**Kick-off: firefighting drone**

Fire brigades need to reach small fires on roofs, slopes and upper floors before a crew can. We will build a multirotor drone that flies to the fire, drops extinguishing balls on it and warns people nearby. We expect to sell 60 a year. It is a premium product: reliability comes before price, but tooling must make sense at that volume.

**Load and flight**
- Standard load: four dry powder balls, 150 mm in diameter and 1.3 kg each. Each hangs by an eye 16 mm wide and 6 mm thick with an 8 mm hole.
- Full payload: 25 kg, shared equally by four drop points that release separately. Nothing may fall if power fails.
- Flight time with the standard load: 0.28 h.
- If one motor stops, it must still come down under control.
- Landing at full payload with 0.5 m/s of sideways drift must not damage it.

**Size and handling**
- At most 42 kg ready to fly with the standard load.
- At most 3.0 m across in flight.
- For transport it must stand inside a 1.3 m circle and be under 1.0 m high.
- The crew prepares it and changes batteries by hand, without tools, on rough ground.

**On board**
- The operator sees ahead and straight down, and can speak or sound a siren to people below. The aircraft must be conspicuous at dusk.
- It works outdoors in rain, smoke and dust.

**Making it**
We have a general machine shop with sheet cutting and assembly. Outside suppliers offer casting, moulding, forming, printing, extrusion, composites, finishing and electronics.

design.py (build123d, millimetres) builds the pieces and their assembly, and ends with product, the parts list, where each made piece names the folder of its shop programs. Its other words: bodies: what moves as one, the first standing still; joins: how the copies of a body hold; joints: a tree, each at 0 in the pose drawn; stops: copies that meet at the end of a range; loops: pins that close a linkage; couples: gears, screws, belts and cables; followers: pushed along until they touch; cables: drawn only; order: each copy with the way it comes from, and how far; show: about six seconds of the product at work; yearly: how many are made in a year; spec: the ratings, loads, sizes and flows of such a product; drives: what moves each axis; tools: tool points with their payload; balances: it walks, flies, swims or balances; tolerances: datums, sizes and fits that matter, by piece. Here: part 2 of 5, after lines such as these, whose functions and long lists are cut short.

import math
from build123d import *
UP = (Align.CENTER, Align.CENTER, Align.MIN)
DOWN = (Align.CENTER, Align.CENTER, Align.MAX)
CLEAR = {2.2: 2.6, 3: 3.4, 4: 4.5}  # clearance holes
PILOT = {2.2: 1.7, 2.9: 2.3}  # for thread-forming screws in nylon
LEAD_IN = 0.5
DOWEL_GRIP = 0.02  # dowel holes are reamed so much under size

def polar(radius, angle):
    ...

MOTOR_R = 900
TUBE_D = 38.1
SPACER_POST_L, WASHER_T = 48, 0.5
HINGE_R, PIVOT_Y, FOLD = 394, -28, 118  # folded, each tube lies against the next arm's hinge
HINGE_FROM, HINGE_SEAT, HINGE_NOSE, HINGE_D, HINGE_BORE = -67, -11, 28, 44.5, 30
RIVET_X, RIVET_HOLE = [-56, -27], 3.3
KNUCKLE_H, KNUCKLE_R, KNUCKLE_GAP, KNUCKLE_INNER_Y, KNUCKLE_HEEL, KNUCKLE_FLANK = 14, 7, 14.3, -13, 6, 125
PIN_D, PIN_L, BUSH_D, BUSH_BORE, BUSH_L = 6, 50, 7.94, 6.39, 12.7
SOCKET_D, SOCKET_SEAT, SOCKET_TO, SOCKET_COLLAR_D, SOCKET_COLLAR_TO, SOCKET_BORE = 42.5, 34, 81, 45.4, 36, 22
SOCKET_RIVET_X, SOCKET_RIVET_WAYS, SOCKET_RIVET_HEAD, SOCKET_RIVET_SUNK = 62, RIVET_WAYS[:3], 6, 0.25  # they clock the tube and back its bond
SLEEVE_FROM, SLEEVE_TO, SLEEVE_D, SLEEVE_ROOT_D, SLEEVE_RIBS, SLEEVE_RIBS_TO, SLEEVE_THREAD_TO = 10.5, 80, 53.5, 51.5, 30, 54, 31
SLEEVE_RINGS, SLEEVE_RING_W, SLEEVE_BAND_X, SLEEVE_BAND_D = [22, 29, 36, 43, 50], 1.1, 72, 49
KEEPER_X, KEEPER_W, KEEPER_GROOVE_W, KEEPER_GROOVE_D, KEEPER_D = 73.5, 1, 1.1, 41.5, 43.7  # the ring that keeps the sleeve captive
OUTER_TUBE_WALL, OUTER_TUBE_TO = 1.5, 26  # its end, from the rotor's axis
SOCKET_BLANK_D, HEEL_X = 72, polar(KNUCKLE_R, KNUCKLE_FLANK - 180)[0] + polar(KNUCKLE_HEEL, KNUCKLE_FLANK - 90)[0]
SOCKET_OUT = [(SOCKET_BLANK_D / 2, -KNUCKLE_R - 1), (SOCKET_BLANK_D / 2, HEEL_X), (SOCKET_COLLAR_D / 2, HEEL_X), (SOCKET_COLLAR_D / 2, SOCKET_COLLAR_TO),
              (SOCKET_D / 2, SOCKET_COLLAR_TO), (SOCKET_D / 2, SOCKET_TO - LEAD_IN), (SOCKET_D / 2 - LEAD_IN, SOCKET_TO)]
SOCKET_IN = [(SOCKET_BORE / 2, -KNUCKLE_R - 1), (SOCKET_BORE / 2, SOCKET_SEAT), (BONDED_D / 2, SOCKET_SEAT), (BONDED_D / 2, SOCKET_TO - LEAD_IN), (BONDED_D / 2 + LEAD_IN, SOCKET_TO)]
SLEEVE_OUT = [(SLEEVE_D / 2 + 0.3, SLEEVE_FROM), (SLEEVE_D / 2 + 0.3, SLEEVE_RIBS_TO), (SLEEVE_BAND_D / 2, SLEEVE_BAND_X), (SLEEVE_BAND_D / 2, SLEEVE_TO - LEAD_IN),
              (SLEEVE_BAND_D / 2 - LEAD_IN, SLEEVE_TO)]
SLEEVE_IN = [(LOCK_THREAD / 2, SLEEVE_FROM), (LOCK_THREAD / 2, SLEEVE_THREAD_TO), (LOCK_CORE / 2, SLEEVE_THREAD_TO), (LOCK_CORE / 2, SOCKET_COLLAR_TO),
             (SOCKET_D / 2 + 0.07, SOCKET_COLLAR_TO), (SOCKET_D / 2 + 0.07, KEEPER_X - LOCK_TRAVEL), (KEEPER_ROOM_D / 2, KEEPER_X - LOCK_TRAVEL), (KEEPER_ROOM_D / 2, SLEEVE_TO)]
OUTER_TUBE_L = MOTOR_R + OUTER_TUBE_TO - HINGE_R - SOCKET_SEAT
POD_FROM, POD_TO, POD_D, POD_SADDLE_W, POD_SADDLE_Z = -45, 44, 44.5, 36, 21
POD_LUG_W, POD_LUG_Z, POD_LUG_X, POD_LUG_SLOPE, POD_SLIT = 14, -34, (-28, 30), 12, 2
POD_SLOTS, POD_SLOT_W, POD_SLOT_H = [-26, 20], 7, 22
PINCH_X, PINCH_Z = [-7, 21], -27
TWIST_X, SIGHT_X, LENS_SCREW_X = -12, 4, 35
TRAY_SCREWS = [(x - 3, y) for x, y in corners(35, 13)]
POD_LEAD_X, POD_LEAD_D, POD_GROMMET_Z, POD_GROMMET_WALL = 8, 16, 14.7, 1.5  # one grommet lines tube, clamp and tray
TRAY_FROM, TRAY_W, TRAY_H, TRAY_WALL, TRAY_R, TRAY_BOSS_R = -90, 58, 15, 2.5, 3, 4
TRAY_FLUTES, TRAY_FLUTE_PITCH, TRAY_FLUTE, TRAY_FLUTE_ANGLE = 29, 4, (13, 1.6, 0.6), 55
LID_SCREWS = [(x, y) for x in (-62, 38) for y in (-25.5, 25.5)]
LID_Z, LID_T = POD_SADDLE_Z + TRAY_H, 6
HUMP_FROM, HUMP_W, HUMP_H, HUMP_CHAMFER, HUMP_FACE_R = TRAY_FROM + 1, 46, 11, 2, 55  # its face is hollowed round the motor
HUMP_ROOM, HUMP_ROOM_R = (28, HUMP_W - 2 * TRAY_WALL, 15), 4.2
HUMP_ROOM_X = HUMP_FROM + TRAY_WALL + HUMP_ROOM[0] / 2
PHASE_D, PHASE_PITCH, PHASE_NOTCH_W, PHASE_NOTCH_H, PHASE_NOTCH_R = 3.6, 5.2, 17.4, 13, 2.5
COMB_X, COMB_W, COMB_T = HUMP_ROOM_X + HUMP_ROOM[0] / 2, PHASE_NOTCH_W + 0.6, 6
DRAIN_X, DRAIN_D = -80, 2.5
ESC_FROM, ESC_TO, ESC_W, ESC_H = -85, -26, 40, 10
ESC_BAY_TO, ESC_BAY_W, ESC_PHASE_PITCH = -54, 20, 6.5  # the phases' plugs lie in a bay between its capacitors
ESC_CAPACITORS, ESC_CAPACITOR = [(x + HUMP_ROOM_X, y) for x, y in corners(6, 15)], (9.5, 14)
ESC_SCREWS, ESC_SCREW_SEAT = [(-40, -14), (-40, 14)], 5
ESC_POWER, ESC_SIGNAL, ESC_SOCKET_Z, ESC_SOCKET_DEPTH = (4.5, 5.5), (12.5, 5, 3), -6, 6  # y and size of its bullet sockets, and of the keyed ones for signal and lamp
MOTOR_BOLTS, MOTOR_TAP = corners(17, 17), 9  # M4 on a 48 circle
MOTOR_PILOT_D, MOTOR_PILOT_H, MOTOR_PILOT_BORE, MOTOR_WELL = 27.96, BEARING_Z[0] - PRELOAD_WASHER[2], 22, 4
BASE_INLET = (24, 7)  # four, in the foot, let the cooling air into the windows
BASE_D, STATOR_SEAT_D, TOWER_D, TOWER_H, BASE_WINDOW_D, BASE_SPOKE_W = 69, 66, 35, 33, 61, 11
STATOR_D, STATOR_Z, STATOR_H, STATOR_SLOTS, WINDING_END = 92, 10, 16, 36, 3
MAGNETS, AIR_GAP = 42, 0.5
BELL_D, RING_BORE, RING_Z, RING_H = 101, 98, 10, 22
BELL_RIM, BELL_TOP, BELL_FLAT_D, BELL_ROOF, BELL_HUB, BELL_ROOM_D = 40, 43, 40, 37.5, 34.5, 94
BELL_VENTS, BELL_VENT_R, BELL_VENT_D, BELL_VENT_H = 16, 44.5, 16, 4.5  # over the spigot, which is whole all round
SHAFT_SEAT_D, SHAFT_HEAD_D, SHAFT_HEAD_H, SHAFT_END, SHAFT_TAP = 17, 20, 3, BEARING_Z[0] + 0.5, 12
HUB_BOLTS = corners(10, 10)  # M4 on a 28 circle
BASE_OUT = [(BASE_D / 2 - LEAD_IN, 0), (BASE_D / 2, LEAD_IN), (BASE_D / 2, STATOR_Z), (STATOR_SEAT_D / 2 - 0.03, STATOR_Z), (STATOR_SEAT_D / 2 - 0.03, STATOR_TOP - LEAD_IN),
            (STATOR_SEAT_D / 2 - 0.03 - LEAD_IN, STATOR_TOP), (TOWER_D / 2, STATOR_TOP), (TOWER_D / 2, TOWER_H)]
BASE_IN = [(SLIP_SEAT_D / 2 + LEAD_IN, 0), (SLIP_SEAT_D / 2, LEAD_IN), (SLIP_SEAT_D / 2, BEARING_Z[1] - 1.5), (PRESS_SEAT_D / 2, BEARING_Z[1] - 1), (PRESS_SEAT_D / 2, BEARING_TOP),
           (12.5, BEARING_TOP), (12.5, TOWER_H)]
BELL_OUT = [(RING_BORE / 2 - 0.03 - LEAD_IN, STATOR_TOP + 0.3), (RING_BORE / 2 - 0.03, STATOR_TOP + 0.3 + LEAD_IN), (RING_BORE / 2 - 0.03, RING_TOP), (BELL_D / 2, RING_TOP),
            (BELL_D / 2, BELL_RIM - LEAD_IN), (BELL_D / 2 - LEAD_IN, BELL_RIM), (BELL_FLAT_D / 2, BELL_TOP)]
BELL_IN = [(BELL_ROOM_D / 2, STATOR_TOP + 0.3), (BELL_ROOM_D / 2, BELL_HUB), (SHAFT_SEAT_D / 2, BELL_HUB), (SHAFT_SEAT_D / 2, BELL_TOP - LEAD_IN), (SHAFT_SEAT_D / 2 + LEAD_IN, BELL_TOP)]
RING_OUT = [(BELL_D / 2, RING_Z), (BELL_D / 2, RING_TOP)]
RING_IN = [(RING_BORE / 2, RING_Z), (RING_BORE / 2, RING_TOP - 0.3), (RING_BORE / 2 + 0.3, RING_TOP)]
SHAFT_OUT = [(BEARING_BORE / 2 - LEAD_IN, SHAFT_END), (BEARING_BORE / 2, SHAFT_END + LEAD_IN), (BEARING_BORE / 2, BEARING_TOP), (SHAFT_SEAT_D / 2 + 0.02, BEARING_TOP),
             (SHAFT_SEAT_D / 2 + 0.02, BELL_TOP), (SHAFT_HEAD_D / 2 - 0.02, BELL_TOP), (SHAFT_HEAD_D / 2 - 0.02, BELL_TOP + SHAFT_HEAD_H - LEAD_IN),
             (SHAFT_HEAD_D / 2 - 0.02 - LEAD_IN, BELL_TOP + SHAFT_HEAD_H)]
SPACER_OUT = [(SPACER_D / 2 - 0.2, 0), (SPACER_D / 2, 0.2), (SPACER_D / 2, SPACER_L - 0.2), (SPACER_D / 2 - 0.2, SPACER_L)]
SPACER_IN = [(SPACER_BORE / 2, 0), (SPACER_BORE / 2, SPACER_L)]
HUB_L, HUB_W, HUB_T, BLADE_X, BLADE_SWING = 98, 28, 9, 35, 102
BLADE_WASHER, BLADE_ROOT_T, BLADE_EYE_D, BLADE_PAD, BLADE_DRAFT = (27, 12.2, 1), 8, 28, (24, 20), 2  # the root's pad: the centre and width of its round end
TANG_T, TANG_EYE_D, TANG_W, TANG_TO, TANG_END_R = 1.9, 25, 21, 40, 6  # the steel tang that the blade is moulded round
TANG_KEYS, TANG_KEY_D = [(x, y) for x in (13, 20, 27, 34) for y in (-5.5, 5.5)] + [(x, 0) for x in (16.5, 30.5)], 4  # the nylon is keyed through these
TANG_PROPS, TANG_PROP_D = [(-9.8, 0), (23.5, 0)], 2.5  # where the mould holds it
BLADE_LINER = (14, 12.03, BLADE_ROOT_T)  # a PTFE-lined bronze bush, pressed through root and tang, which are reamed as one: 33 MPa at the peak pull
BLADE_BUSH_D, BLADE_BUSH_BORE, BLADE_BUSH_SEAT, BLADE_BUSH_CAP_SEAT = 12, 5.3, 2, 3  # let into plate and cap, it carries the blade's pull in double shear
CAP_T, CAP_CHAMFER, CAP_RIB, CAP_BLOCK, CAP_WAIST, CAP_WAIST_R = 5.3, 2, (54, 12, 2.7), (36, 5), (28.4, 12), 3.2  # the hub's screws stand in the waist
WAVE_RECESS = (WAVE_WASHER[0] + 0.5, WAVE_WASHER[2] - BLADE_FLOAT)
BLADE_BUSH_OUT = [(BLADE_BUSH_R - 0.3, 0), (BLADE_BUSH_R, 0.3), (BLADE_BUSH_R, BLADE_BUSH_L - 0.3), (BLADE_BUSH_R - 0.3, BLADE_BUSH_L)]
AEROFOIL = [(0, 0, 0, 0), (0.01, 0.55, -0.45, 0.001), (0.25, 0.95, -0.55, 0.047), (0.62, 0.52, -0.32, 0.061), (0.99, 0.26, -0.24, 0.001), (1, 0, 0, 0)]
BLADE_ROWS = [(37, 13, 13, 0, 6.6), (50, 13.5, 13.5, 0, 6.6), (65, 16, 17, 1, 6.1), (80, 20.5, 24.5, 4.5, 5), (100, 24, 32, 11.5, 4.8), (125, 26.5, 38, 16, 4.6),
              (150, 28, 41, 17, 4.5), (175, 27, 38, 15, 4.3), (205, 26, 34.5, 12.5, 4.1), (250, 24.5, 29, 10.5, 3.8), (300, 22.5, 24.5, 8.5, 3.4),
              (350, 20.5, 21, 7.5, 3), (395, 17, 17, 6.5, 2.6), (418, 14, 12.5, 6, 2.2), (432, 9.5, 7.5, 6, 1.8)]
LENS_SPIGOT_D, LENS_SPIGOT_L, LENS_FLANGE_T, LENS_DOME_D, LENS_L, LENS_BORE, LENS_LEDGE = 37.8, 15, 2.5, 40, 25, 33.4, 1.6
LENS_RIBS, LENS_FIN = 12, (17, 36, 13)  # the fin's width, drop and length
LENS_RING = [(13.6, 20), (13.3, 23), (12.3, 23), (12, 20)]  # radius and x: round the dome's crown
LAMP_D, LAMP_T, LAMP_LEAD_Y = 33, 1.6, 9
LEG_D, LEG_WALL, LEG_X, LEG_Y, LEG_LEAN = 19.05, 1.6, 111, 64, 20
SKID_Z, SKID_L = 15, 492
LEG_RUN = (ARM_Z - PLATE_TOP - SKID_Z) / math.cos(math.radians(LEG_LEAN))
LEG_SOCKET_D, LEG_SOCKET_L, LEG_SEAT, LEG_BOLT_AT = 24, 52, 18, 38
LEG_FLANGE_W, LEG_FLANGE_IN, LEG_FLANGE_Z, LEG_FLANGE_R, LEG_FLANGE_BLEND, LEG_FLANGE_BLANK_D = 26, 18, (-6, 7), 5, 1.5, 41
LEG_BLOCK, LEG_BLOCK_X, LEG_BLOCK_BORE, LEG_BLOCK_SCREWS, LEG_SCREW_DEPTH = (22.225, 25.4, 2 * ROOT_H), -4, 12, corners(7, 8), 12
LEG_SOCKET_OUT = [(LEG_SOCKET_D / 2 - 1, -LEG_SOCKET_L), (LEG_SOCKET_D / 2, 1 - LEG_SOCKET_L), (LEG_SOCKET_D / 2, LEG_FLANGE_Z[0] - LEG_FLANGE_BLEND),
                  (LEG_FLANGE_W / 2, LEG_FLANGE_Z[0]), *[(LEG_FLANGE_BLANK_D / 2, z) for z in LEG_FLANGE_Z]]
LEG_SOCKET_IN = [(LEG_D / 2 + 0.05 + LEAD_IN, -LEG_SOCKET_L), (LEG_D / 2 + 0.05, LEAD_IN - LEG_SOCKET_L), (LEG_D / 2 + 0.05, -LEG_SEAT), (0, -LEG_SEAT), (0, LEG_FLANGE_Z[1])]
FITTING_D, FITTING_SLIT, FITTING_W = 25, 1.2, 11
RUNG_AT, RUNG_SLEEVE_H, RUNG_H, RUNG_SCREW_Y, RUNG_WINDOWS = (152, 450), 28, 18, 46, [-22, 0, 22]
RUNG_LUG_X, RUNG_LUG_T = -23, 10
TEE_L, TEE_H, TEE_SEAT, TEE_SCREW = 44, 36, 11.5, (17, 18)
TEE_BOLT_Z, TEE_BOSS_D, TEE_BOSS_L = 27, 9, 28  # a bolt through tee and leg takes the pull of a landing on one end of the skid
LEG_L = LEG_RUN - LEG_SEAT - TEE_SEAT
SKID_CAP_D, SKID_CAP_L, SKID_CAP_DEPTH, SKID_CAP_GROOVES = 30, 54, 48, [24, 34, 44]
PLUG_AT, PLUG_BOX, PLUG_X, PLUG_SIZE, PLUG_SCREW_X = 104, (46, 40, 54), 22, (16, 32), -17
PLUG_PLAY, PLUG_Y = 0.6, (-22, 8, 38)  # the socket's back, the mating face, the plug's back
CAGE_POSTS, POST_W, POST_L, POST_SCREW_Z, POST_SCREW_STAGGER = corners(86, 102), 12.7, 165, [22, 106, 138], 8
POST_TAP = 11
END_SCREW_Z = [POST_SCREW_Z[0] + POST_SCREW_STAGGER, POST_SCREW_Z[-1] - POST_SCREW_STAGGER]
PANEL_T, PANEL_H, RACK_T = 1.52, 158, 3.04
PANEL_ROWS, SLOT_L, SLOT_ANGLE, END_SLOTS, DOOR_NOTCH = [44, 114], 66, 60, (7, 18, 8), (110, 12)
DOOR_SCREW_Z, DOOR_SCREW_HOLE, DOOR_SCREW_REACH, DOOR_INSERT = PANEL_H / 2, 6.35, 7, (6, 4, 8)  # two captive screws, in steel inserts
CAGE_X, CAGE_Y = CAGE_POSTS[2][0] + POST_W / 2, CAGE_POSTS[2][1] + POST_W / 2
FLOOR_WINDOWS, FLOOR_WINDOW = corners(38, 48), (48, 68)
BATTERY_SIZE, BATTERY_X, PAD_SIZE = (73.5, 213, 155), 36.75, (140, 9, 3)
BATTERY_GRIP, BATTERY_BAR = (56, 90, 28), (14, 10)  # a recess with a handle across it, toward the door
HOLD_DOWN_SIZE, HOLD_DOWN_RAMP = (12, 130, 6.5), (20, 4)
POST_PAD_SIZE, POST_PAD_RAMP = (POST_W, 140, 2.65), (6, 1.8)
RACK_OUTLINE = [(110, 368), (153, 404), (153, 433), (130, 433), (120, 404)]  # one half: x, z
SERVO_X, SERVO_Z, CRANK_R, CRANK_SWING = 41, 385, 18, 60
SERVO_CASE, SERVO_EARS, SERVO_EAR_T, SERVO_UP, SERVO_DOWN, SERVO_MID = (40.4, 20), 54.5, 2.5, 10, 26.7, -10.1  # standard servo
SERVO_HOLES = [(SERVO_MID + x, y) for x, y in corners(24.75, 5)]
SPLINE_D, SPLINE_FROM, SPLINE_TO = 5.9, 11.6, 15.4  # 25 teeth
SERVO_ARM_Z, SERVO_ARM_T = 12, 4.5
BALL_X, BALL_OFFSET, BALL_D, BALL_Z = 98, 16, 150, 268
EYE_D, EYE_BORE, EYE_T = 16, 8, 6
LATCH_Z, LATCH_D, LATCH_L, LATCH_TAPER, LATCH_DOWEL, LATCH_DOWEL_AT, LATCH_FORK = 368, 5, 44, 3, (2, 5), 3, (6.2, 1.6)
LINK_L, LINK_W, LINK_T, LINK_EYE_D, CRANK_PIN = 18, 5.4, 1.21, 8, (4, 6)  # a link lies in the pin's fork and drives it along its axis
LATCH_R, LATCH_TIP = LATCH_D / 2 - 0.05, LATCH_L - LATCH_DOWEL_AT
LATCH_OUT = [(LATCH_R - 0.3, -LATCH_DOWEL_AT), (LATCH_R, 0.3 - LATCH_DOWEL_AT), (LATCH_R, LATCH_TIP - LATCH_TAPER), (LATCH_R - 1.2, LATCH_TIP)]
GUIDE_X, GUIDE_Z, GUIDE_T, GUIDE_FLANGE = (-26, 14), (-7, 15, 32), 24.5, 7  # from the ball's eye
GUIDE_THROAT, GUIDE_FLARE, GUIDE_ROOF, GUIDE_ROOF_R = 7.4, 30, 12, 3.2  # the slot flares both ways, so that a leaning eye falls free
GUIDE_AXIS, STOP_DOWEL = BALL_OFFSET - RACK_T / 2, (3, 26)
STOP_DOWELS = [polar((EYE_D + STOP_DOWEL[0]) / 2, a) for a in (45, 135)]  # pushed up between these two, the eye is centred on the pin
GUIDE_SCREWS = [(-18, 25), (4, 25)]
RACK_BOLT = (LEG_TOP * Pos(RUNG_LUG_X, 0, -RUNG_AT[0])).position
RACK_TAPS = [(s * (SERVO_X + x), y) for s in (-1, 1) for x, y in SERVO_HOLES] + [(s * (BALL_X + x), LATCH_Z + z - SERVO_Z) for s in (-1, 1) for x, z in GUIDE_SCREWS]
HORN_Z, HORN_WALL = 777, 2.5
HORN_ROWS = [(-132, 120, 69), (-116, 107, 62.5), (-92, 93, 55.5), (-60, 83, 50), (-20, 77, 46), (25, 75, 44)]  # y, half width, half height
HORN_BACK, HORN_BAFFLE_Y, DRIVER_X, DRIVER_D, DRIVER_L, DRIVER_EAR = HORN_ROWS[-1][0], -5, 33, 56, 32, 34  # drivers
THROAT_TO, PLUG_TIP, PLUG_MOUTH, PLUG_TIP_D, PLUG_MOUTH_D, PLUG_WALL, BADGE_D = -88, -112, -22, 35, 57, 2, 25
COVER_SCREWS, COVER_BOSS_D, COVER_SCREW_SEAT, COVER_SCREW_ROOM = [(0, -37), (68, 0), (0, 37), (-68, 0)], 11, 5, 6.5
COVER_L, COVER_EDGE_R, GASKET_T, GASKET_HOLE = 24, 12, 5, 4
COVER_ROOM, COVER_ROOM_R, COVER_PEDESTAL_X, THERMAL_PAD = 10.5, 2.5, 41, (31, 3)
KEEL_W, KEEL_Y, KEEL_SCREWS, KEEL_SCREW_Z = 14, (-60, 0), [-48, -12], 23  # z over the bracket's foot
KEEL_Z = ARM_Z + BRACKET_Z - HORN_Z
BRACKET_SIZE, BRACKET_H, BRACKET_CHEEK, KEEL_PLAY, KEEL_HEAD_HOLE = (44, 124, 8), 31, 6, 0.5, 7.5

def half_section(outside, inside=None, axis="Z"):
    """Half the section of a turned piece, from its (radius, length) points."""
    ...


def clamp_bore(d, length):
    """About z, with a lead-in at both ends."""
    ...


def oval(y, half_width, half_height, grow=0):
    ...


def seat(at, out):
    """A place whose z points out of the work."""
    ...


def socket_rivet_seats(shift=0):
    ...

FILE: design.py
def knuckle_plan():
    """The eye, its flank, which clears the fork's floor, and the neck that passes inside the sleeve."""
    pivot = Vector(0, PIVOT_Y)
    touch = pivot + Vector(*polar(KNUCKLE_R, KNUCKLE_FLANK - 180))
    heel = touch + Vector(*polar(2 * KNUCKLE_HEEL, KNUCKLE_FLANK - 90))
    with BuildSketch() as plan:
        with BuildLine():
            ThreePointArc(pivot + Vector(*polar(KNUCKLE_R, 135)), pivot + Vector(-KNUCKLE_R, 0), touch)
            Polyline(touch, heel, (HINGE_NOSE + 1, heel.Y), (HINGE_NOSE + 1, KNUCKLE_INNER_Y),
                     (KNUCKLE_INNER_Y - PIVOT_Y - KNUCKLE_R * math.sqrt(2), KNUCKLE_INNER_Y), pivot + Vector(*polar(KNUCKLE_R, 135)))
        make_face()
    return plan.sketch


def make_arm_socket():
    with BuildPart() as socket:
        extrude(knuckle_plan(), KNUCKLE_H / 2, both=True)
        with Locations((HINGE_NOSE, 0, 0)):
            Box(SOCKET_TO, SOCKET_BLANK_D, SOCKET_BLANK_D, align=(Align.MIN, Align.CENTER, Align.CENTER))
        revolve(half_section(SOCKET_OUT, SOCKET_IN, "X"), Axis.X, mode=Mode.INTERSECT)
        with BuildSketch(Plane.XZ):
            with Locations((KEEPER_X + KEEPER_W - KEEPER_GROOVE_W, KEEPER_GROOVE_D / 2)):
                Rectangle(KEEPER_GROOVE_W, 2, align=(Align.MIN, Align.MIN))
        revolve(axis=Axis.X, mode=Mode.SUBTRACT)
        with Locations((0, PIVOT_Y)):
            Hole(BUSH_D / 2)
        with Locations(*socket_rivet_seats()):
            CounterSinkHole(RIVET_HOLE / 2, SOCKET_RIVET_HEAD / 2 + SOCKET_RIVET_SUNK, 6, 90)
    return socket.part


def sleeve_ribs():
    """The outline of the ribbed extrusion."""
    step = 360 / SLEEVE_RIBS
    return [polar(d / 2, step * (k + f)) for k in range(SLEEVE_RIBS) for d, f in ((SLEEVE_ROOT_D, -0.35), (SLEEVE_D, -0.22), (SLEEVE_D, 0.22), (SLEEVE_ROOT_D, 0.35))]


def make_lock_sleeve():
    with BuildPart() as sleeve:
        with BuildSketch(Plane.YZ.offset(SLEEVE_FROM)):
            Polygon(*sleeve_ribs(), align=None)
        extrude(amount=SLEEVE_TO - SLEEVE_FROM)
        revolve(half_section(SLEEVE_OUT, SLEEVE_IN, "X"), Axis.X, mode=Mode.INTERSECT)
        with BuildSketch(Plane.XZ):
            with Locations(*[(x, SLEEVE_ROOT_D / 2 + 0.2) for x in SLEEVE_RINGS], (SLEEVE_BAND_X, SLEEVE_BAND_D / 2 - LEAD_IN)):
                Rectangle(SLEEVE_RING_W, 3, align=(Align.MIN, Align.MIN))
        revolve(axis=Axis.X, mode=Mode.SUBTRACT)
    return sleeve.part


def make_outer_tube():
    """Bought cut and drilled; x from the rotor's axis."""
    with BuildPart() as tube:
        with BuildSketch(Plane.YZ.offset(OUTER_TUBE_TO)):
            Circle(TUBE_D / 2)
            Circle(TUBE_D / 2 - OUTER_TUBE_WALL, mode=Mode.SUBTRACT)
        extrude(amount=-OUTER_TUBE_L)
        with Locations((POD_LEAD_X, 0, 0)):
            Cylinder(POD_LEAD_D / 2, TUBE_D, align=UP, mode=Mode.SUBTRACT)
        with Locations(seat((TWIST_X, 0, 0), (0, 1, 0))):
            Hole(1.6)
        with Locations(*socket_rivet_seats(HINGE_R - MOTOR_R)):
            Cylinder(RIVET_HOLE / 2, 8, align=DOWN, mode=Mode.SUBTRACT)
    return tube.part


# ---- Pods
def pod_section():
    with BuildSketch(Plane.YZ.offset(POD_FROM)) as section:
        Circle(POD_D / 2)
        Rectangle(POD_SADDLE_W, POD_SADDLE_Z, align=(Align.CENTER, Align.MIN))
        Rectangle(POD_LUG_W, -POD_LUG_Z, align=(Align.CENTER, Align.MAX))
        with Locations((0, POD_SADDLE_Z)):
            Rectangle(POD_D, 5, align=(Align.CENTER, Align.MIN), mode=Mode.SUBTRACT)
        Circle(TUBE_D / 2, mode=Mode.SUBTRACT)
    return section.sketch


def pod_lug_cuts():
    """What is cut off both ends of the pinch lugs, as x, z."""
    z = -POD_D / 2 - 0.25
    return [[(x, POD_LUG_Z), (x + s * POD_LUG_SLOPE, z), (x + s * 40, z), (x + s * 40, POD_LUG_Z - 1), (x, POD_LUG_Z - 1)][::-s] for x, s in zip(POD_LUG_X, (-1, 1))]


def make_pod_clamp():
    with BuildPart() as clamp:
        extrude(pod_section(), POD_TO - POD_FROM)
        Box(2 * POD_TO + 10, POD_SLIT, -POD_LUG_Z, align=DOWN, mode=Mode.SUBTRACT)
        with BuildSketch(Plane.XZ) as cuts:
            for cut in pod_lug_cuts():
                Polygon(*cut, align=None)
            fillet([v for v in cuts.vertices().group_by(Axis.Y)[-1] if abs(v.X) < POD_TO], 4.5)
            with Locations(*[(x, 0) for x in POD_SLOTS]):
                SlotOverall(POD_SLOT_H, POD_SLOT_W, rotation=90)
            with Locations(*[(x, 0) for x in (TWIST_X, SIGHT_X, LENS_SCREW_X)]):
                Circle(1.5)
            with Locations(*[(x, PINCH_Z) for x in PINCH_X]):
                Circle(2)
        extrude(amount=POD_D, both=True, mode=Mode.SUBTRACT)
        with Locations(*[seat((x, 0, PINCH_Z), (0, 1, 0)) for x in PINCH_X]):
            Cylinder(CLEAR[4] / 2, POD_LUG_W, align=UP, mode=Mode.SUBTRACT)
        with Locations(*TRAY_SCREWS):
            Cylinder(2, POD_SADDLE_Z, align=UP, mode=Mode.SUBTRACT)
        with Locations((POD_LEAD_X, 0)):
            Cylinder(POD_LEAD_D / 2, POD_SADDLE_Z, align=UP, mode=Mode.SUBTRACT)
    return clamp.part


def tray_plan(z):
    with BuildSketch(Plane.XY.offset(z)) as plan:
        with Locations(((TRAY_FROM + POD_TO) / 2, 0)):
            RectangleRounded(POD_TO - TRAY_FROM, TRAY_W, TRAY_R)
    return plan.sketch


def tray_room(z):
    """The walls step in round the lid's screws."""
    (x0, y), (x1, _) = LID_SCREWS[1], LID_SCREWS[3]
    wall, boss = TRAY_W / 2 - TRAY_WALL, y - TRAY_BOSS_R
    half = [(POD_TO - TRAY_WALL, boss), (x1 - TRAY_BOSS_R, boss), (x1 - TRAY_BOSS_R, wall), (x0 + TRAY_BOSS_R, wall), (x0 + TRAY_BOSS_R, boss),
            (x0 - TRAY_BOSS_R, boss), (x0 - TRAY_BOSS_R, wall), (TRAY_FROM + TRAY_WALL, wall)]
    with BuildSketch(Plane.XY.offset(z)) as room:
        Polygon(*half, *[(x, -y) for x, y in reversed(half)], align=None)
        fillet([v for v in room.vertices() if abs(v.Y) > wall - 0.1 or v.X > x1], 3.3)
        fillet([v for v in room.vertices() if abs(abs(v.Y) - boss) < 0.01 and v.X < x1], 1.5)
    return room.sketch


def make_controller_tray():
    length, width, depth = TRAY_FLUTE
    with BuildPart() as tray:
        extrude(tray_plan(0), TRAY_H)
        extrude(tray_room(TRAY_WALL), TRAY_H, mode=Mode.SUBTRACT)
        for s in (-1, 1):  # cooling flutes
            with BuildSketch(Plane.XZ.offset(s * TRAY_W / 2)):
                with Locations(((TRAY_FROM + POD_TO) / 2, TRAY_H / 2)):
                    with GridLocations(TRAY_FLUTE_PITCH, 0, TRAY_FLUTES, 1):
                        SlotOverall(length, width, rotation=TRAY_FLUTE_ANGLE)
            extrude(amount=-s * depth, mode=Mode.SUBTRACT)
        for places, d in ((TRAY_SCREWS, CLEAR[4]), (LID_SCREWS, CLEAR[3]), ([(POD_LEAD_X, 0)], POD_LEAD_D), ([(DRAIN_X, 0)], DRAIN_D)):
            with Locations(*places):
                Hole(d / 2)
    return tray.part


def hump_plan():
    with BuildSketch(Plane.XY.offset(LID_T)) as plan:
        Rectangle(-HUMP_FROM, HUMP_W, align=(Align.MAX, Align.CENTER))
        Circle(HUMP_FACE_R, mode=Mode.SUBTRACT)
        fillet(plan.vertices(), TRAY_R)
    return plan.sketch


def hump_room():
    with BuildSketch() as room:
        with Locations((HUMP_ROOM_X, 0)):
            RectangleRounded(*HUMP_ROOM[:2], HUMP_ROOM_R)
    return room.sketch


def phase_notch():
    with BuildSketch() as notch:
        with Locations((COMB_X + COMB_T, 0)):  # its round corners grip the comb
            RectangleRounded(COMB_T + 0.5, PHASE_NOTCH_W, PHASE_NOTCH_R, align=(Align.MAX, Align.CENTER))
    return notch.sketch


def make_controller_lid():
    with BuildPart() as lid:
        extrude(tray_plan(0), LID_T)
        extrude(hump_plan(), HUMP_H)
        chamfer(lid.edges().group_by(Axis.Z)[-1], HUMP_CHAMFER)
        extrude(hump_room(), HUMP_ROOM[2], mode=Mode.SUBTRACT)  # for the capacitors and the phase leads' loop
        extrude(phase_notch(), PHASE_NOTCH_H, mode=Mode.SUBTRACT)
        with Locations((0, 0, LID_T)):  # pilots the motor and seats its wave washer
            Cylinder(MOTOR_PILOT_D / 2, MOTOR_PILOT_H, align=UP)
        with Locations((0, 0, LID_T - MOTOR_WELL)):
            Cylinder(MOTOR_PILOT_BORE / 2, 10, align=UP, mode=Mode.SUBTRACT)
        for places, d in ((MOTOR_BOLTS, CLEAR[4]), (LID_SCREWS + ESC_SCREWS, 3)):
            with Locations(*places):
                Hole(d / 2)
    return lid.part


def make_phase_comb():
    """Pushed up into the lid's notch, it closes round the three leads; the controller, screwed on under it, shuts it in."""
    with BuildPart() as comb:
        with BuildSketch():
            Rectangle(COMB_W, PHASE_NOTCH_H, align=(Align.CENTER, Align.MIN))
            with Locations((0, PHASE_NOTCH_H)):
                with GridLocations(PHASE_PITCH, 0, 3, 1):
                    SlotOverall(2 * PHASE_D, PHASE_D, rotation=90, mode=Mode.SUBTRACT)
        extrude(amount=COMB_T)
    return comb.part


def make_motor_base():
    with BuildPart() as base:
        revolve(half_section(BASE_OUT, BASE_IN), Axis.Z)
        with BuildSketch() as windows:
            Circle(BASE_WINDOW_D / 2)
            Circle(TOWER_D / 2 + 0.5, mode=Mode.SUBTRACT)
            for angle in (45, 135):
                Rectangle(BASE_D, BASE_SPOKE_W, rotation=angle, mode=Mode.SUBTRACT)
            fillet(windows.vertices(), 4.2)
        extrude(amount=TOWER_H, mode=Mode.SUBTRACT)
        with PolarLocations(BASE_D / 2, 4):
            Box(BASE_D - 2 * BASE_INLET[0], *BASE_INLET, align=UP, mode=Mode.SUBTRACT)
        with Locations(*MOTOR_BOLTS):
            Cylinder(2, MOTOR_TAP, align=UP, mode=Mode.SUBTRACT)
    return base.part


def make_motor_bell():
    with BuildPart() as bell:
        revolve(half_section(BELL_OUT, BELL_IN), Axis.Z)
        with BuildSketch(Plane.XY.offset(BELL_ROOF)):
            Circle(BELL_ROOM_D / 2)
            Circle(BELL_FLAT_D / 2, mode=Mode.SUBTRACT)
            with PolarLocations(BELL_VENT_R, BELL_VENTS):
                Circle(BELL_VENT_D / 2)
        extrude(amount=-BELL_VENT_H, mode=Mode.SUBTRACT)
        with Locations(*HUB_BOLTS):
            Hole(2)
    return bell.part


def make_rotor_ring():
    with BuildPart() as ring:
        revolve(half_section(RING_OUT, RING_IN), Axis.Z)
    return ring.part


def make_motor_shaft():
    with BuildPart() as shaft:
        revolve(half_section(SHAFT_OUT), Axis.Z)
        with Locations((0, 0, SHAFT_END)):
            Cylinder(3, SHAFT_TAP, align=UP, mode=Mode.SUBTRACT)
    return shaft.part


def make_bearing_spacer():
    with BuildPart() as spacer:
        revolve(half_section(SPACER_OUT, SPACER_IN), Axis.Z)
    return spacer.part


def make_stator():
    with BuildPart() as stator:
        with BuildSketch(Plane.XY.offset(STATOR_Z)):
            Circle(STATOR_D / 2)
            Circle(STATOR_SEAT_D / 2, mode=Mode.SUBTRACT)
            with PolarLocations(STATOR_D / 2, STATOR_SLOTS, 180 / STATOR_SLOTS):
                Rectangle(19, 1, mode=Mode.SUBTRACT)
        extrude(amount=STATOR_H)
        with Locations((0, 0, STATOR_Z + STATOR_H / 2)):
            with PolarLocations(STATOR_D / 2 - 5, STATOR_SLOTS):
                Box(7.5, 5.2, STATOR_H + 2 * WINDING_END)  # coils
    return stator.part


def make_magnet_ring():
    with BuildPart() as ring:
        with BuildSketch(Plane.XY.offset(STATOR_Z)):
            Circle(RING_BORE / 2 - 0.03)
            Circle(STATOR_D / 2 + AIR_GAP, mode=Mode.SUBTRACT)
            with PolarLocations(STATOR_D / 2 + AIR_GAP, MAGNETS):
                Rectangle(4, 1.4, mode=Mode.SUBTRACT)
        extrude(amount=STATOR_H)
    return ring.part


def make_speed_controller():
    """Potted, screwed under the lid on thermal paste."""
    with BuildPart() as esc:
        with Locations(((ESC_FROM + ESC_TO) / 2, 0, 0)):
            Box(ESC_TO - ESC_FROM, ESC_W, ESC_H, align=DOWN)
        fillet(esc.edges().filter_by(Axis.Z), 4)
        with Locations((ESC_BAY_TO, 0, 0)):
            Box(ESC_TO - ESC_FROM, ESC_BAY_W, ESC_H, align=(Align.MAX, Align.CENTER, Align.MAX), mode=Mode.SUBTRACT)
        with Locations(*ESC_CAPACITORS):
            Cylinder(ESC_CAPACITOR[0] / 2, ESC_CAPACITOR[1], align=UP)
        with BuildSketch(Plane.YZ.offset(ESC_TO)):
            with Locations((0, ESC_SOCKET_Z)):
                with GridLocations(2 * ESC_POWER[0], 0, 2, 1):
                    Circle(ESC_POWER[1] / 2)
                with GridLocations(2 * ESC_SIGNAL[0], 0, 2, 1):
                    Rectangle(*ESC_SIGNAL[1:])
        extrude(amount=-ESC_SOCKET_DEPTH, mode=Mode.SUBTRACT)
        with BuildSketch(Plane.YZ.offset(ESC_BAY_TO)):
            with Locations((0, ESC_SOCKET_Z)):
                with GridLocations(ESC_PHASE_PITCH, 0, 3, 1):
                    Circle(ESC_POWER[1] / 2)
        extrude(amount=ESC_SOCKET_DEPTH, mode=Mode.SUBTRACT)
        with Locations(*[Pos(x, y, -ESC_H) * Rot(180, 0, 0) for x, y in ESC_SCREWS]):
            CounterBoreHole(CLEAR[3] / 2, 3.25, ESC_H - ESC_SCREW_SEAT)
    return esc.part


def make_hub_plate():
    with BuildPart() as plate:
        with BuildSketch():
            SlotOverall(HUB_L, HUB_W)
        extrude(amount=HUB_T)
        for places, d in (([(0, 0)], SHAFT_HEAD_D), (HUB_BOLTS, CLEAR[4])):
            with Locations(*places):
                Hole(d / 2)
        with Locations((-BLADE_X, 0, HUB_T), (BLADE_X, 0, HUB_T)):
            CounterBoreHole(2.5, BLADE_BUSH_D / 2, BLADE_BUSH_SEAT)
    return plate.part


def make_blade_bush():
    with BuildPart() as bush:
        revolve(half_section(BLADE_BUSH_OUT), Axis.Z)
        Hole(BLADE_BUSH_BORE / 2)
    return bush.part


def cap_waist():
    length, width = CAP_WAIST
    with BuildSketch() as waist:
        with GridLocations(0, width + HUB_W, 1, 2):
            RectangleRounded(length, HUB_W, CAP_WAIST_R)
    return waist.sketch


def make_hub_cap():
    with BuildPart() as cap:
        with BuildSketch():
            SlotOverall(HUB_L, HUB_W)
        extrude(amount=CAP_T)
        chamfer(cap.edges().group_by(Axis.Z)[-1], CAP_CHAMFER)
        with BuildSketch(Plane.XY.offset(CAP_T)):
            RectangleRounded(*CAP_RIB[:2], 3)
        extrude(amount=CAP_RIB[2])
        Box(CAP_BLOCK[0], HUB_W, CAP_BLOCK[1], align=DOWN)  # stops the blades
        extrude(cap_waist(), 2 * CAP_T, both=True, mode=Mode.SUBTRACT)
        with Locations((-BLADE_X, 0), (BLADE_X, 0)):
            Hole(BLADE_BUSH_BORE / 2)
            for d, depth in (WAVE_RECESS, (BLADE_BUSH_D, BLADE_BUSH_CAP_SEAT)):
                Cylinder(d / 2, depth, align=UP, mode=Mode.SUBTRACT)
    return cap.part


def blade_sides(radius, lead, trail, angle, thick, hand):
    """The upper and lower side of a cambered aerofoil, which fills out to an oval at the root."""
    full, arched, chord = max(0, 1 - max(0, radius - 50) / 50), min(1, max(0, radius - 75) / 50), lead + trail
    sides = [], []
    for n, (along, *heights, arch) in enumerate(AEROFOIL):
        y = lead - (along + 0.1 * full * (n == 2)) * chord
        middle = y * math.tan(math.radians(angle)) + arch * arched * chord
        for side, h in zip(sides, heights):
            side.append((radius - BLADE_X, hand * y, middle + thick * (h * (1 - full) + math.copysign(0.53, h) * full * bool(h))))
    return [Edge.make_bezier(*side) for side in sides]


def make_blade_tang():
    """It takes the blade's pull, 3.2 kN at 4200 rpm, to the liner."""
    with BuildPart() as tang:
        with BuildSketch() as outline:
            Rectangle(TANG_TO, TANG_W, align=(Align.MIN, Align.CENTER))
            fillet(outline.vertices().group_by(Axis.X)[-1], TANG_END_R)
            Circle(TANG_EYE_D / 2)
            fillet(outline.vertices().filter_by_position(Axis.X, 1, TANG_EYE_D / 2), TANG_END_R)
        extrude(amount=TANG_T / 2, both=True)
        Hole(BLADE_LINER[0] / 2)
        with Locations(*TANG_KEYS):
            Hole(TANG_KEY_D / 2)
    return tang.part

def blade_form(hand):
    """The blade's outside."""
    lean = math.degrees(math.acos((BLADE_EYE_D - BLADE_PAD[1]) / 2 / BLADE_PAD[0]))
    (x0, y0), (x1, y1) = polar(BLADE_EYE_D / 2, lean), polar(BLADE_PAD[1] / 2, lean)
    with BuildPart() as form:
        loft([Face(Wire(blade_sides(*row, hand))) for row in BLADE_ROWS])
        with BuildSketch():
            Circle(BLADE_EYE_D / 2)
            with Locations((BLADE_PAD[0], 0)):
                Circle(BLADE_PAD[1] / 2)
            Polygon((x0, -y0), (BLADE_PAD[0] + x1, -y1), (BLADE_PAD[0] + x1, y1), (x0, y0), align=None)
        extrude(amount=BLADE_ROOT_T / 2, both=True, taper=BLADE_DRAFT)
        Hole(BLADE_LINER[0] / 2)
        with Locations(*TANG_PROPS):
            Hole(TANG_PROP_D / 2)
    return form.part


def blade(hand):
    with BuildPart() as part:
        add(blade_form(hand))
        add(make_blade_tang(), mode=Mode.SUBTRACT)
    return part.part


def make_blade_ccw():
    return blade(1)


def make_blade_cw():
    return blade(-1)


def lens_outside():
    r, (width, drop, length) = LENS_DOME_D / 2, LENS_FIN
    with BuildPart() as form:
        with BuildSketch(Plane.XZ):
            with BuildLine():
                Polyline((LENS_L, 0), (-LENS_SPIGOT_L, 0), (-LENS_SPIGOT_L, LENS_SPIGOT_D / 2 - 0.2), (0, LENS_SPIGOT_D / 2), (0, POD_D / 2),
                         (LENS_FLANGE_T, POD_D / 2 - 0.1), (LENS_FLANGE_T, r - 0.5), (LENS_L - 13, r - 1))
                ThreePointArc((LENS_L - 13, r - 1), (LENS_L - 5.5, 15.5), (LENS_L - 1, 9))
                Line((LENS_L - 1, 9), (LENS_L, 0))
            make_face()
        revolve(axis=Axis.X)
        revolve(half_section(LENS_RING[:2], LENS_RING[:1:-1], "X"), Axis.X)
        with BuildSketch(Plane.YZ) as fin:
            Rectangle(width, drop, align=(Align.CENTER, Align.MAX))
            fillet(fin.vertices().group_by(Axis.Y)[0], 3)
        extrude(amount=LENS_FLANGE_T - 0.3)
        for angle in [360 / LENS_RIBS * k for k in range(LENS_RIBS) if k]:  # prisms round the dome
            with BuildSketch(Plane.YZ.offset(1).rotated((angle, 0, 0))):
                with Locations((0, -r + 0.5)):
                    Rectangle(2, 4)
            extrude(amount=LENS_L - 13, taper=2)
        for y in (-width / 2 + 2, width / 2 - 2):  # webs on the fin's outer face
            for x, low in ((1, drop - 1.5), (length, 20)):
                with BuildSketch(Plane.YZ.offset(x)):
                    with Locations((y, -12)):
                        Rectangle(2.2 - 0.04 * x, low - 12, align=(Align.CENTER, Align.MAX))
            loft()
    return form.part


def lens_inside():
    r = LENS_BORE / 2
    with BuildPart() as form:
        with BuildSketch(Plane.XZ):
            with BuildLine():
                Polyline((LENS_L - 2.5, 0), (-LENS_SPIGOT_L, 0), (-LENS_SPIGOT_L, r + 0.25), (LENS_LEDGE, r), (LENS_LEDGE, r - 1), (LENS_L - 13, r - 1.1))
                ThreePointArc((LENS_L - 13, r - 1.1), (LENS_L - 7, 13.3), (LENS_L - 3.3, 8))
                Line((LENS_L - 3.3, 8), (LENS_L - 2.5, 0))
            make_face()
        revolve(axis=Axis.X)
    return form.part


def make_lens():
    with BuildPart() as lens:
        add(lens_outside())
        add(lens_inside(), mode=Mode.SUBTRACT)
        with Locations(seat((LENS_SCREW_X - POD_TO, 0, 0), (0, 1, 0))):
            Hole(1.6)
    return lens.part


def make_lamp_board():
    with BuildPart() as board:
        Cylinder(LAMP_D / 2, LAMP_T, align=UP)
    return board.part


# ---- Landing gear
def gear_tube(length):
    with BuildPart() as tube:
        with BuildSketch():
            Circle(LEG_D / 2)
            Circle(LEG_D / 2 - LEG_WALL, mode=Mode.SUBTRACT)
        extrude(amount=-length)
    return tube.part


def make_leg():
    with BuildPart() as leg:
        add(gear_tube(LEG_L))
        for at, d in ((LEG_BOLT_AT, 4.2), (RUNG_AT[0], RIVET_HOLE)):
            with Locations(seat((0, 0, LEG_SEAT - at), (0, 1, 0))):
                Hole(d / 2)
        with Locations(seat((0, 0, LEG_SEAT - LEG_RUN + TEE_BOLT_Z), (1, 0, 0))):
            Hole(2.1)
    return leg.part


def make_skid():
    return gear_tube(SKID_L)


def leg_flange():
    """Square to the leg; its broad end lies inboard."""
    with BuildSketch() as flange:
        Rectangle(LEG_FLANGE_IN, LEG_FLANGE_W, align=(Align.MAX, Align.CENTER))
        fillet(flange.vertices().group_by(Axis.X)[0], LEG_FLANGE_R)
        Circle(LEG_FLANGE_W / 2)
    return flange.sketch


def make_leg_socket():
    top = Plane.XY.rotated((0, LEG_LEAN, 0))
    with BuildPart() as socket:
        revolve(half_section(LEG_SOCKET_OUT, LEG_SOCKET_IN), Axis.Z)
        extrude(leg_flange(), LEG_SOCKET_L, both=True, mode=Mode.INTERSECT)
        split(bisect_by=top, keep=Keep.BOTTOM)
        with Locations(top):
            with Locations(*[(LEG_BLOCK_X + x, y) for x, y in LEG_BLOCK_SCREWS]):
                Cylinder(2, LEG_SCREW_DEPTH, align=DOWN, mode=Mode.SUBTRACT)
                Cylinder(1.65, LEG_SCREW_DEPTH + 1.6, align=DOWN, mode=Mode.SUBTRACT)
                with Locations((0, 0, -LEG_SCREW_DEPTH - 1.6)):
                    Cone(0, 1.65, 1, align=DOWN, mode=Mode.SUBTRACT)  # the tap drill's point
        with Locations(seat((0, 0, -LEG_BOLT_AT), (0, 1, 0))):
            Hole(2.1)
    return socket.part


def make_leg_block():
    with BuildPart() as block:
        Box(*LEG_BLOCK, align=UP)
        Hole(LEG_BLOCK_BORE / 2)
        with Locations(*LEG_BLOCK_SCREWS):
            Hole(CLEAR[4] / 2)
    return block.part


def rung(lugs):
    legs = [(0, -LEG_Y), (0, LEG_Y)]
    with BuildPart() as part:
        Box(FITTING_W, 2 * LEG_Y, RUNG_H)
        with Locations(*legs):
            Cylinder(FITTING_D / 2, RUNG_SLEEVE_H)
        chamfer(part.edges().group_by(Axis.Z)[0] + part.edges().group_by(Axis.Z)[-1], 1)
        for s in (-1, 1) if lugs else ():
            with BuildSketch(Plane.XZ.offset(-s * (LEG_Y + FITTING_D / 2 - RUNG_LUG_T / 2))):
                SlotCenterPoint((RUNG_LUG_X / 2 - 4, 0), (RUNG_LUG_X, 0), RUNG_H)
                with Locations((RUNG_LUG_X, 0)):
                    Circle(CLEAR[4] / 2, mode=Mode.SUBTRACT)
            extrude(amount=RUNG_LUG_T / 2, both=True)
            with Locations(seat((0, s * LEG_Y, 0), (0, s, 0))):  # a rivet carries the rack's load into the leg
                Cylinder(RIVET_HOLE / 2, FITTING_D, align=UP, mode=Mode.SUBTRACT)
        with Locations(*legs):
            add(clamp_bore(LEG_D, RUNG_SLEEVE_H), mode=Mode.SUBTRACT)
        with BuildSketch():
            with Locations(*[(0, y) for y in RUNG_WINDOWS]):
                SlotOverall(19, 7, rotation=90)
            with Locations((0, -RUNG_SCREW_Y - 2), (0, RUNG_SCREW_Y + 2)):
                Rectangle(FITTING_SLIT, 26)
        extrude(amount=RUNG_SLEEVE_H, both=True, mode=Mode.SUBTRACT)
        with Locations(*[seat((0, y, 0), (1, 0, 0)) for y in (-RUNG_SCREW_Y, RUNG_SCREW_Y)]):
            Hole(CLEAR[3] / 2)
    return part.part


def make_upper_rung():
    return rung(True)


def make_lower_rung():
    return rung(False)


def make_skid_tee():
    y, z = TEE_SCREW
    with BuildPart() as tee:
        Cylinder(FITTING_D / 2, TEE_L, rotation=(90, 0, 0))
        Cylinder(FITTING_D / 2 - 0.25, TEE_H, align=UP)
        with BuildSketch(Plane.YZ) as web:
            Rectangle(TEE_L - 1, z + 6, align=(Align.CENTER, Align.MIN))
            fillet(web.vertices().group_by(Axis.Y)[-1], 5)
        extrude(amount=FITTING_W / 2, both=True)
        with Locations(seat((0, 0, TEE_BOLT_Z), (1, 0, 0))):
            Cylinder(TEE_BOSS_D / 2, TEE_BOSS_L)
            Hole(CLEAR[4] / 2)
        add(clamp_bore(LEG_D, TEE_L), rotation=(90, 0, 0), mode=Mode.SUBTRACT)
        with Locations((0, 0, TEE_H)):
            CounterSinkHole(LEG_D / 2, LEG_D / 2 + 2 * LEAD_IN, TEE_H - TEE_SEAT, 90)
        Box(FITTING_SLIT, TEE_L, TEE_H, align=UP, mode=Mode.SUBTRACT)
        with Locations(*[seat((0, s * y, z), (1, 0, 0)) for s in (-1, 1)]):
            Hole(CLEAR[3] / 2)
    return tee.part


def skid_cap_outside():
    r = SKID_CAP_D / 2
    with BuildPart() as form:
        with BuildSketch(Plane.XZ) as section:
            Polygon((0, 0), (r - 2.5, 0), (r, 20), (r, SKID_CAP_L), (0, SKID_CAP_L), align=None)
            fillet(section.vertices().group_by(Axis.Y)[-1].sort_by(Axis.X)[-1], 7)
            with Locations(*[(r + 0.4, z) for z in SKID_CAP_GROOVES]):
                Circle(1.2, mode=Mode.SUBTRACT)
        revolve(axis=Axis.Z)
    return form.part


def make_skid_cap():
    with BuildPart() as cap:
        add(skid_cap_outside())
        Cylinder(LEG_D / 2 - 0.15, SKID_CAP_DEPTH, align=UP, mode=Mode.SUBTRACT)
    return cap.part


def make_plug_housing():
    with BuildPart() as housing:
        with Locations((PLUG_BOX[0] / 2 - FITTING_D / 2, 0, 0)):
            Box(*PLUG_BOX)
        chamfer(housing.edges().filter_by(Axis.Y).group_by(Axis.X)[-1], 8)
        chamfer(housing.edges().filter_by(Axis.Z).group_by(Axis.X)[0], 11)
        with Locations((PLUG_SCREW_X + 3, 0, 0)):
            Box(16, FITTING_W - 2 * WASHER_T, 14)
        add(clamp_bore(LEG_D, PLUG_BOX[2]), mode=Mode.SUBTRACT)
        with Locations((PLUG_X + PLUG_PLAY / 2, 0, 0)):
            Box(PLUG_SIZE[0] + PLUG_PLAY, PLUG_BOX[1], PLUG_SIZE[1] + PLUG_PLAY, mode=Mode.SUBTRACT)
        Box(30, FITTING_SLIT, PLUG_BOX[2], align=(Align.MAX, Align.CENTER, Align.CENTER), mode=Mode.SUBTRACT)
        with Locations(seat((PLUG_SCREW_X, 0, 0), (0, 1, 0))):
            Hole(CLEAR[3] / 2)
    return housing.part


def connector_half(start, end):
    with BuildPart() as half:
        with BuildSketch(Plane.XZ.offset(-end)):
            RectangleRounded(*PLUG_SIZE, 4)
        extrude(amount=end - start)
    return half.part


# ---- Battery cage and rack
def make_cage_post():
    """Its panel holes go right through, so that it fits at every corner."""
    with BuildPart() as post:
        Box(POST_W, POST_W, POST_L, align=UP)
        with Locations(seat((0, 0, 0), (0, 0, -1)), seat((0, 0, POST_L), (0, 0, 1))):
            Cylinder(2, POST_TAP, align=DOWN, mode=Mode.SUBTRACT)
        with Locations(*[seat((0, 0, z), (1, 0, 0)) for z in POST_SCREW_Z], *[seat((0, 0, z), (0, 1, 0)) for z in END_SCREW_Z]):
            Hole(1.5)
        with Locations(seat((0, 0, DOOR_SCREW_Z), (0, 1, 0))):
            Hole(DOOR_INSERT[0] / 2)
    return post.part


def panel(half_width, screw_x, screw_z, slots, pitch, slot_w, notch=None, hole=CLEAR[3], thickness=PANEL_T):
    with BuildPart() as part:
        with BuildSketch():
            RectangleRounded(2 * half_width, PANEL_H, 2, align=(Align.CENTER, Align.MIN))
            with Locations(*[(0, z) for z in PANEL_ROWS]):
                with GridLocations(pitch, 0, slots, 1):
                    SlotOverall(SLOT_L, slot_w, rotation=SLOT_ANGLE, mode=Mode.SUBTRACT)
            with Locations(*[(s * screw_x, z) for s in (-1, 1) for z in screw_z]):
                Circle(hole / 2, mode=Mode.SUBTRACT)
            if notch:
                with Locations((0, PANEL_H)):
                    RectangleRounded(notch[0], 2 * notch[1], 5, mode=Mode.SUBTRACT)
        extrude(amount=thickness)
    return part.part


def make_side_panel():
    return panel(CAGE_Y, CAGE_POSTS[2][1], POST_SCREW_Z, 16, 10, 4.5)


def make_end_panel():
    return panel(CAGE_X, CAGE_POSTS[2][0], END_SCREW_Z, *END_SLOTS, DOOR_NOTCH)


def make_battery_door():
    return panel(CAGE_X, CAGE_POSTS[2][0], [DOOR_SCREW_Z], *END_SLOTS, DOOR_NOTCH, DOOR_SCREW_HOLE, RACK_T)


def make_cage_floor():
    with BuildPart() as floor:
        with BuildSketch():
            RectangleRounded(2 * CAGE_X + 4, 2 * CAGE_Y + 4, 4)
            with Locations(*FLOOR_WINDOWS):
                RectangleRounded(*FLOOR_WINDOW, 10, mode=Mode.SUBTRACT)
        extrude(amount=-RACK_T)
        with Locations(*CAGE_POSTS):
            Hole(CLEAR[4] / 2)
    return floor.part


def make_battery():
    with BuildPart() as pack:
        Box(*BATTERY_SIZE, align=UP)
        fillet(pack.edges().filter_by(Axis.Y), 4)
        chamfer(pack.faces().sort_by(Axis.Y)[0].edges(), 2)
        with BuildSketch(Plane.XZ.offset(-BATTERY_SIZE[1] / 2)):
            with Locations((0, BATTERY_SIZE[2] / 2)):
                RectangleRounded(*BATTERY_GRIP[:2], 10)
        extrude(amount=BATTERY_GRIP[2], mode=Mode.SUBTRACT)
        with BuildSketch():
            with Locations((0, BATTERY_SIZE[1] / 2)):
                RectangleRounded(*BATTERY_BAR, 3, align=(Align.CENTER, Align.MAX))
        extrude(amount=BATTERY_SIZE[2])
    return pack.part


def make_battery_pad():
    with BuildPart() as pad:
        with BuildSketch():
            RectangleRounded(*PAD_SIZE[:2], 2)
        extrude(amount=PAD_SIZE[2])
    return pad.part


def slide_pad(length, width, height, ramp):
    """The pack slides along x, and meets a ramp at each end."""
    (run, rise), end = ramp, length / 2
    with BuildPart() as pad:
        with BuildSketch(Plane.XZ):
            Polygon((-end, 0), (end, 0), (end, height - rise), (end - run, height), (run - end, height), (-end, height - rise), align=None)
        extrude(amount=width / 2, both=True)
    return pad.part


def make_hold_down_pad():
    width, length, height = HOLD_DOWN_SIZE
    return slide_pad(length, width, height, HOLD_DOWN_RAMP)


def make_post_pad():
    return slide_pad(*POST_PAD_SIZE, POST_PAD_RAMP)


def make_rack_plate():
    """Flat, with y from the servos' axes."""
    with BuildPart() as plate:
        with BuildSketch() as outline:
            Polygon(*[(x, z - SERVO_Z) for x, z in RACK_OUTLINE], *[(-x, z - SERVO_Z) for x, z in reversed(RACK_OUTLINE)], align=None)
            fillet(outline.vertices(), 5)
            with Locations(*[(s * (SERVO_X + SERVO_MID), 0) for s in (-1, 1)]):
                RectangleRounded(SERVO_CASE[0] + 0.5, SERVO_CASE[1] + 0.5, 1, mode=Mode.SUBTRACT)
        extrude(amount=RACK_T)
        for d, places in [(3, RACK_TAPS), (CLEAR[4], [(s * RACK_BOLT.X, RACK_BOLT.Z - SERVO_Z) for s in (-1, 1)])]:
            with Locations(*places):
                Hole(d / 2)
    return plate.part


def guide_slot():
    half = [(GUIDE_THROAT / 2 + abs(y) * math.tan(math.radians(GUIDE_FLARE)), y) for y in (-GUIDE_ROOF, 0, GUIDE_ROOF)]
    with BuildSketch() as slot:
        Polygon(*half, *[(-x, y) for x, y in reversed(half)], align=None)
        fillet(slot.vertices().group_by(Axis.Y)[0], GUIDE_ROOF_R)
    return slot.sketch


def make_release_guide():
    """x and y from the ball's eye; z from the rack plate's face."""
    (x0, x1), (low, step, top) = GUIDE_X, GUIDE_Z
    with BuildPart() as guide:
        with BuildSketch():
            with Locations(((x0 + x1) / 2, -(low + top) / 2)):
                RectangleRounded(x1 - x0, top - low, 2)
            add(guide_slot(), mode=Mode.SUBTRACT)
        extrude(amount=GUIDE_T)
        with Locations((0, -step, GUIDE_FLANGE)):
            Box(80, 40, GUIDE_T, align=(Align.CENTER, Align.MAX, Align.MIN), mode=Mode.SUBTRACT)
        with Locations(*[(x, -z) for x, z in GUIDE_SCREWS]):
            Hole(CLEAR[3] / 2)
        with Locations(seat((0, 0, GUIDE_AXIS), (1, 0, 0))):
            Hole(LATCH_D / 2)
        with Locations(*[seat((x1, -up, GUIDE_AXIS + out), (1, 0, 0)) for out, up in STOP_DOWELS]):
            Cylinder((STOP_DOWEL[0] - DOWEL_GRIP) / 2, STOP_DOWEL[1] + 1, align=DOWN, mode=Mode.SUBTRACT)
    return guide.part


def make_release_pin():
    with BuildPart() as pin:
        revolve(half_section(LATCH_OUT, axis="X"), Axis.X)
        with Locations((-LATCH_DOWEL_AT, 0, 0)):
            Box(*LATCH_FORK, LATCH_D, align=(Align.MIN, Align.CENTER, Align.CENTER), mode=Mode.SUBTRACT)
        with Locations(seat((0, 0, 0), (0, 1, 0))):
            Hole((LATCH_DOWEL[0] - DOWEL_GRIP) / 2)
    return pin.part


def make_release_link():
    """x from the pin's dowel."""
    with BuildPart() as link:
        with BuildSketch():
            SlotCenterPoint((-LINK_L / 2, 0), (0, 0), LINK_W)
            Circle(LATCH_DOWEL[0] / 2 + 0.1, mode=Mode.SUBTRACT)
            with Locations((-LINK_L, 0)):
                Circle(LINK_EYE_D / 2)
                Circle(CRANK_PIN[0] / 2 + 0.1, mode=Mode.SUBTRACT)
        extrude(amount=LINK_T)
    return link.part


def make_servo_case():
    with BuildPart() as case:
        with BuildSketch(Plane.XY.offset(-SERVO_DOWN)):
            with Locations((SERVO_MID, 0)):
                RectangleRounded(*SERVO_CASE, 1)
        extrude(amount=SERVO_DOWN + SERVO_UP)
        with BuildSketch():
            with Locations((SERVO_MID, 0)):
                RectangleRounded(SERVO_EARS, SERVO_CASE[1], 1.6)
            with Locations(*SERVO_HOLES):
                Circle(2.2, mode=Mode.SUBTRACT)
        extrude(amount=SERVO_EAR_T)
        Cylinder(6.5, SPLINE_FROM, align=UP)
        with Locations((0, 0, SPLINE_FROM)):
            Cylinder(SPLINE_D / 2 + 0.05, 5, align=DOWN, mode=Mode.SUBTRACT)
    return case.part


def make_servo_output():
    with BuildPart() as output:
        with Locations((0, 0, SPLINE_TO)):
            Cylinder(SPLINE_D / 2, SPLINE_TO - SPLINE_FROM + 5, align=DOWN)
            Cylinder(1.5, 6, align=DOWN, mode=Mode.SUBTRACT)
    return output.part


def make_servo_arm():
    with BuildPart() as arm:
        with BuildSketch(Plane.XY.offset(SERVO_ARM_Z)):
            Circle(6.5)
            SlotCenterPoint((CRANK_R / 2, 0), (CRANK_R, 0), 8)
            with Locations((CRANK_R, 0)):
                Circle(1.5, mode=Mode.SUBTRACT)
            Circle(1.6, mode=Mode.SUBTRACT)
        extrude(amount=SERVO_ARM_T)
        Cylinder(SPLINE_D / 2, SPLINE_TO, align=UP, mode=Mode.SUBTRACT)
    return arm.part


def make_ball():
    eye = LATCH_Z + LATCH_R - EYE_BORE / 2 - BALL_Z
    with BuildPart() as ball:
        Sphere(BALL_D / 2 - 0.8)
        Cylinder(BALL_D / 2, 5, rotation=(90, 0, 0))  # seam
        Cylinder(12, BALL_D / 2 + 9, align=UP)  # neck
        with BuildSketch(Plane.YZ):
            SlotCenterPoint((0, eye - 10), (0, eye), EYE_D)
            with Locations((0, eye)):
                Circle(EYE_BORE / 2, mode=Mode.SUBTRACT)
        extrude(amount=EYE_T / 2, both=True)
    return ball.part


# ---- Horn
def toward_mouth(x, y, z=0):
    return seat((x, y, z), (0, -1, 0))


def make_horn():
    drivers = (-DRIVER_X, DRIVER_X)
    with BuildPart() as horn:
        loft([oval(*row) for row in HORN_ROWS])
        with Locations((0, sum(KEEL_Y) / 2, KEEL_Z + BRACKET_SIZE[2] + 0.5)):
            Box(KEEL_W, KEEL_Y[1] - KEEL_Y[0], 60, align=UP)
        loft([oval(*row, -HORN_WALL) for row in HORN_ROWS], mode=Mode.SUBTRACT)
        extrude(oval(HORN_BAFFLE_Y, *HORN_ROWS[-1][1:], -0.6), 3)
        with Locations(*[toward_mouth(x, HORN_BACK, z) for x, z in COVER_SCREWS]):
            Cylinder(COVER_BOSS_D / 2, HORN_BACK - HORN_BAFFLE_Y, align=UP)
            Cylinder(PILOT[2.9] / 2, 12, align=UP, mode=Mode.SUBTRACT)
        with Locations(*[toward_mouth(x, HORN_BAFFLE_Y, z) for x in drivers for z in (-DRIVER_EAR, DRIVER_EAR)]):
            Cylinder(3.5, 11, align=UP)
            Cylinder(PILOT[2.9] / 2, 9, align=UP, mode=Mode.SUBTRACT)
        throat, post = HORN_BAFFLE_Y - THROAT_TO, HORN_BAFFLE_Y - PLUG_TIP - 3
        with Locations(*[toward_mouth(x, HORN_BAFFLE_Y) for x in drivers]):  # throats, each with a post for its plug
            Cone(10, 13.5, throat, align=UP)
            Cone(8, 11.5, throat, align=UP, mode=Mode.SUBTRACT)
            with Locations((0, 0, throat - 14)):
                Box(23.5, 2.4, 14, align=UP)
                Box(2.4, 23.5, 14, align=UP)
                Cylinder(4, post - throat + 14, align=UP)
            with Locations((0, 0, post)):
                Cylinder(PILOT[2.9] / 2, 11, align=DOWN, mode=Mode.SUBTRACT)
        with Locations(*[seat((0, y, KEEL_Z + KEEL_SCREW_Z), (1, 0, 0)) for y in KEEL_SCREWS]):
            Cylinder(CLEAR[4] / 2, KEEL_W, mode=Mode.SUBTRACT)
    return horn.part


def make_horn_plug():
    """The re-entrant cup, tip on z = 0."""
    length, tip, mouth = PLUG_MOUTH - PLUG_TIP, PLUG_TIP_D / 2, PLUG_MOUTH_D / 2
    with BuildPart() as plug:
        Cone(mouth, tip, length, align=DOWN)
        fillet(plug.edges().group_by(Axis.Z)[-1], 4)
        for plane in (Plane.XZ, Plane.YZ):
            with BuildSketch(plane):
                Polygon((-mouth - 2, -length), (mouth + 2, -length), (tip + 2, -2), (-tip - 2, -2), align=None)
            extrude(amount=0.8, both=True)
        with Locations((0, 0, -3)):
            Cone(mouth - PLUG_WALL, tip - PLUG_WALL, length - 3, align=DOWN, mode=Mode.SUBTRACT)
        Hole(CLEAR[3] / 2)
    return plug.part


def make_plug_disc():
    with BuildPart() as disc:
        Cylinder(BADGE_D / 2, RACK_T, align=UP)
        Hole(CLEAR[3] / 2)
    return disc.part


def make_horn_gasket():
    with BuildPart() as gasket:
        with BuildSketch():
            add(Plane.XZ.to_local_coords(oval(0, *HORN_ROWS[-1][1:], 1)))
            add(Plane.XZ.to_local_coords(oval(0, *HORN_ROWS[-1][1:], -4)), mode=Mode.SUBTRACT)
            with Locations(*COVER_SCREWS):
                Circle(COVER_BOSS_D / 2)
                Circle(GASKET_HOLE / 2, mode=Mode.SUBTRACT)
        extrude(amount=GASKET_T)
    return gasket.part


def cover_room():
    """In x and z, between the rim, the screws' bosses and the drivers' pedestals."""
    with BuildSketch() as room:
        add(Plane.XZ.to_local_coords(oval(0, *HORN_ROWS[-1][1:], -HORN_WALL)))
        with Locations(*COVER_SCREWS):
            Circle(COVER_BOSS_D / 2, mode=Mode.SUBTRACT)
        offset(amount=-COVER_ROOM_R)
        offset(amount=COVER_ROOM_R)
        with Locations((-COVER_PEDESTAL_X, 0), (COVER_PEDESTAL_X, 0)):
            Circle(THERMAL_PAD[0] / 2, mode=Mode.SUBTRACT)
    return room.sketch
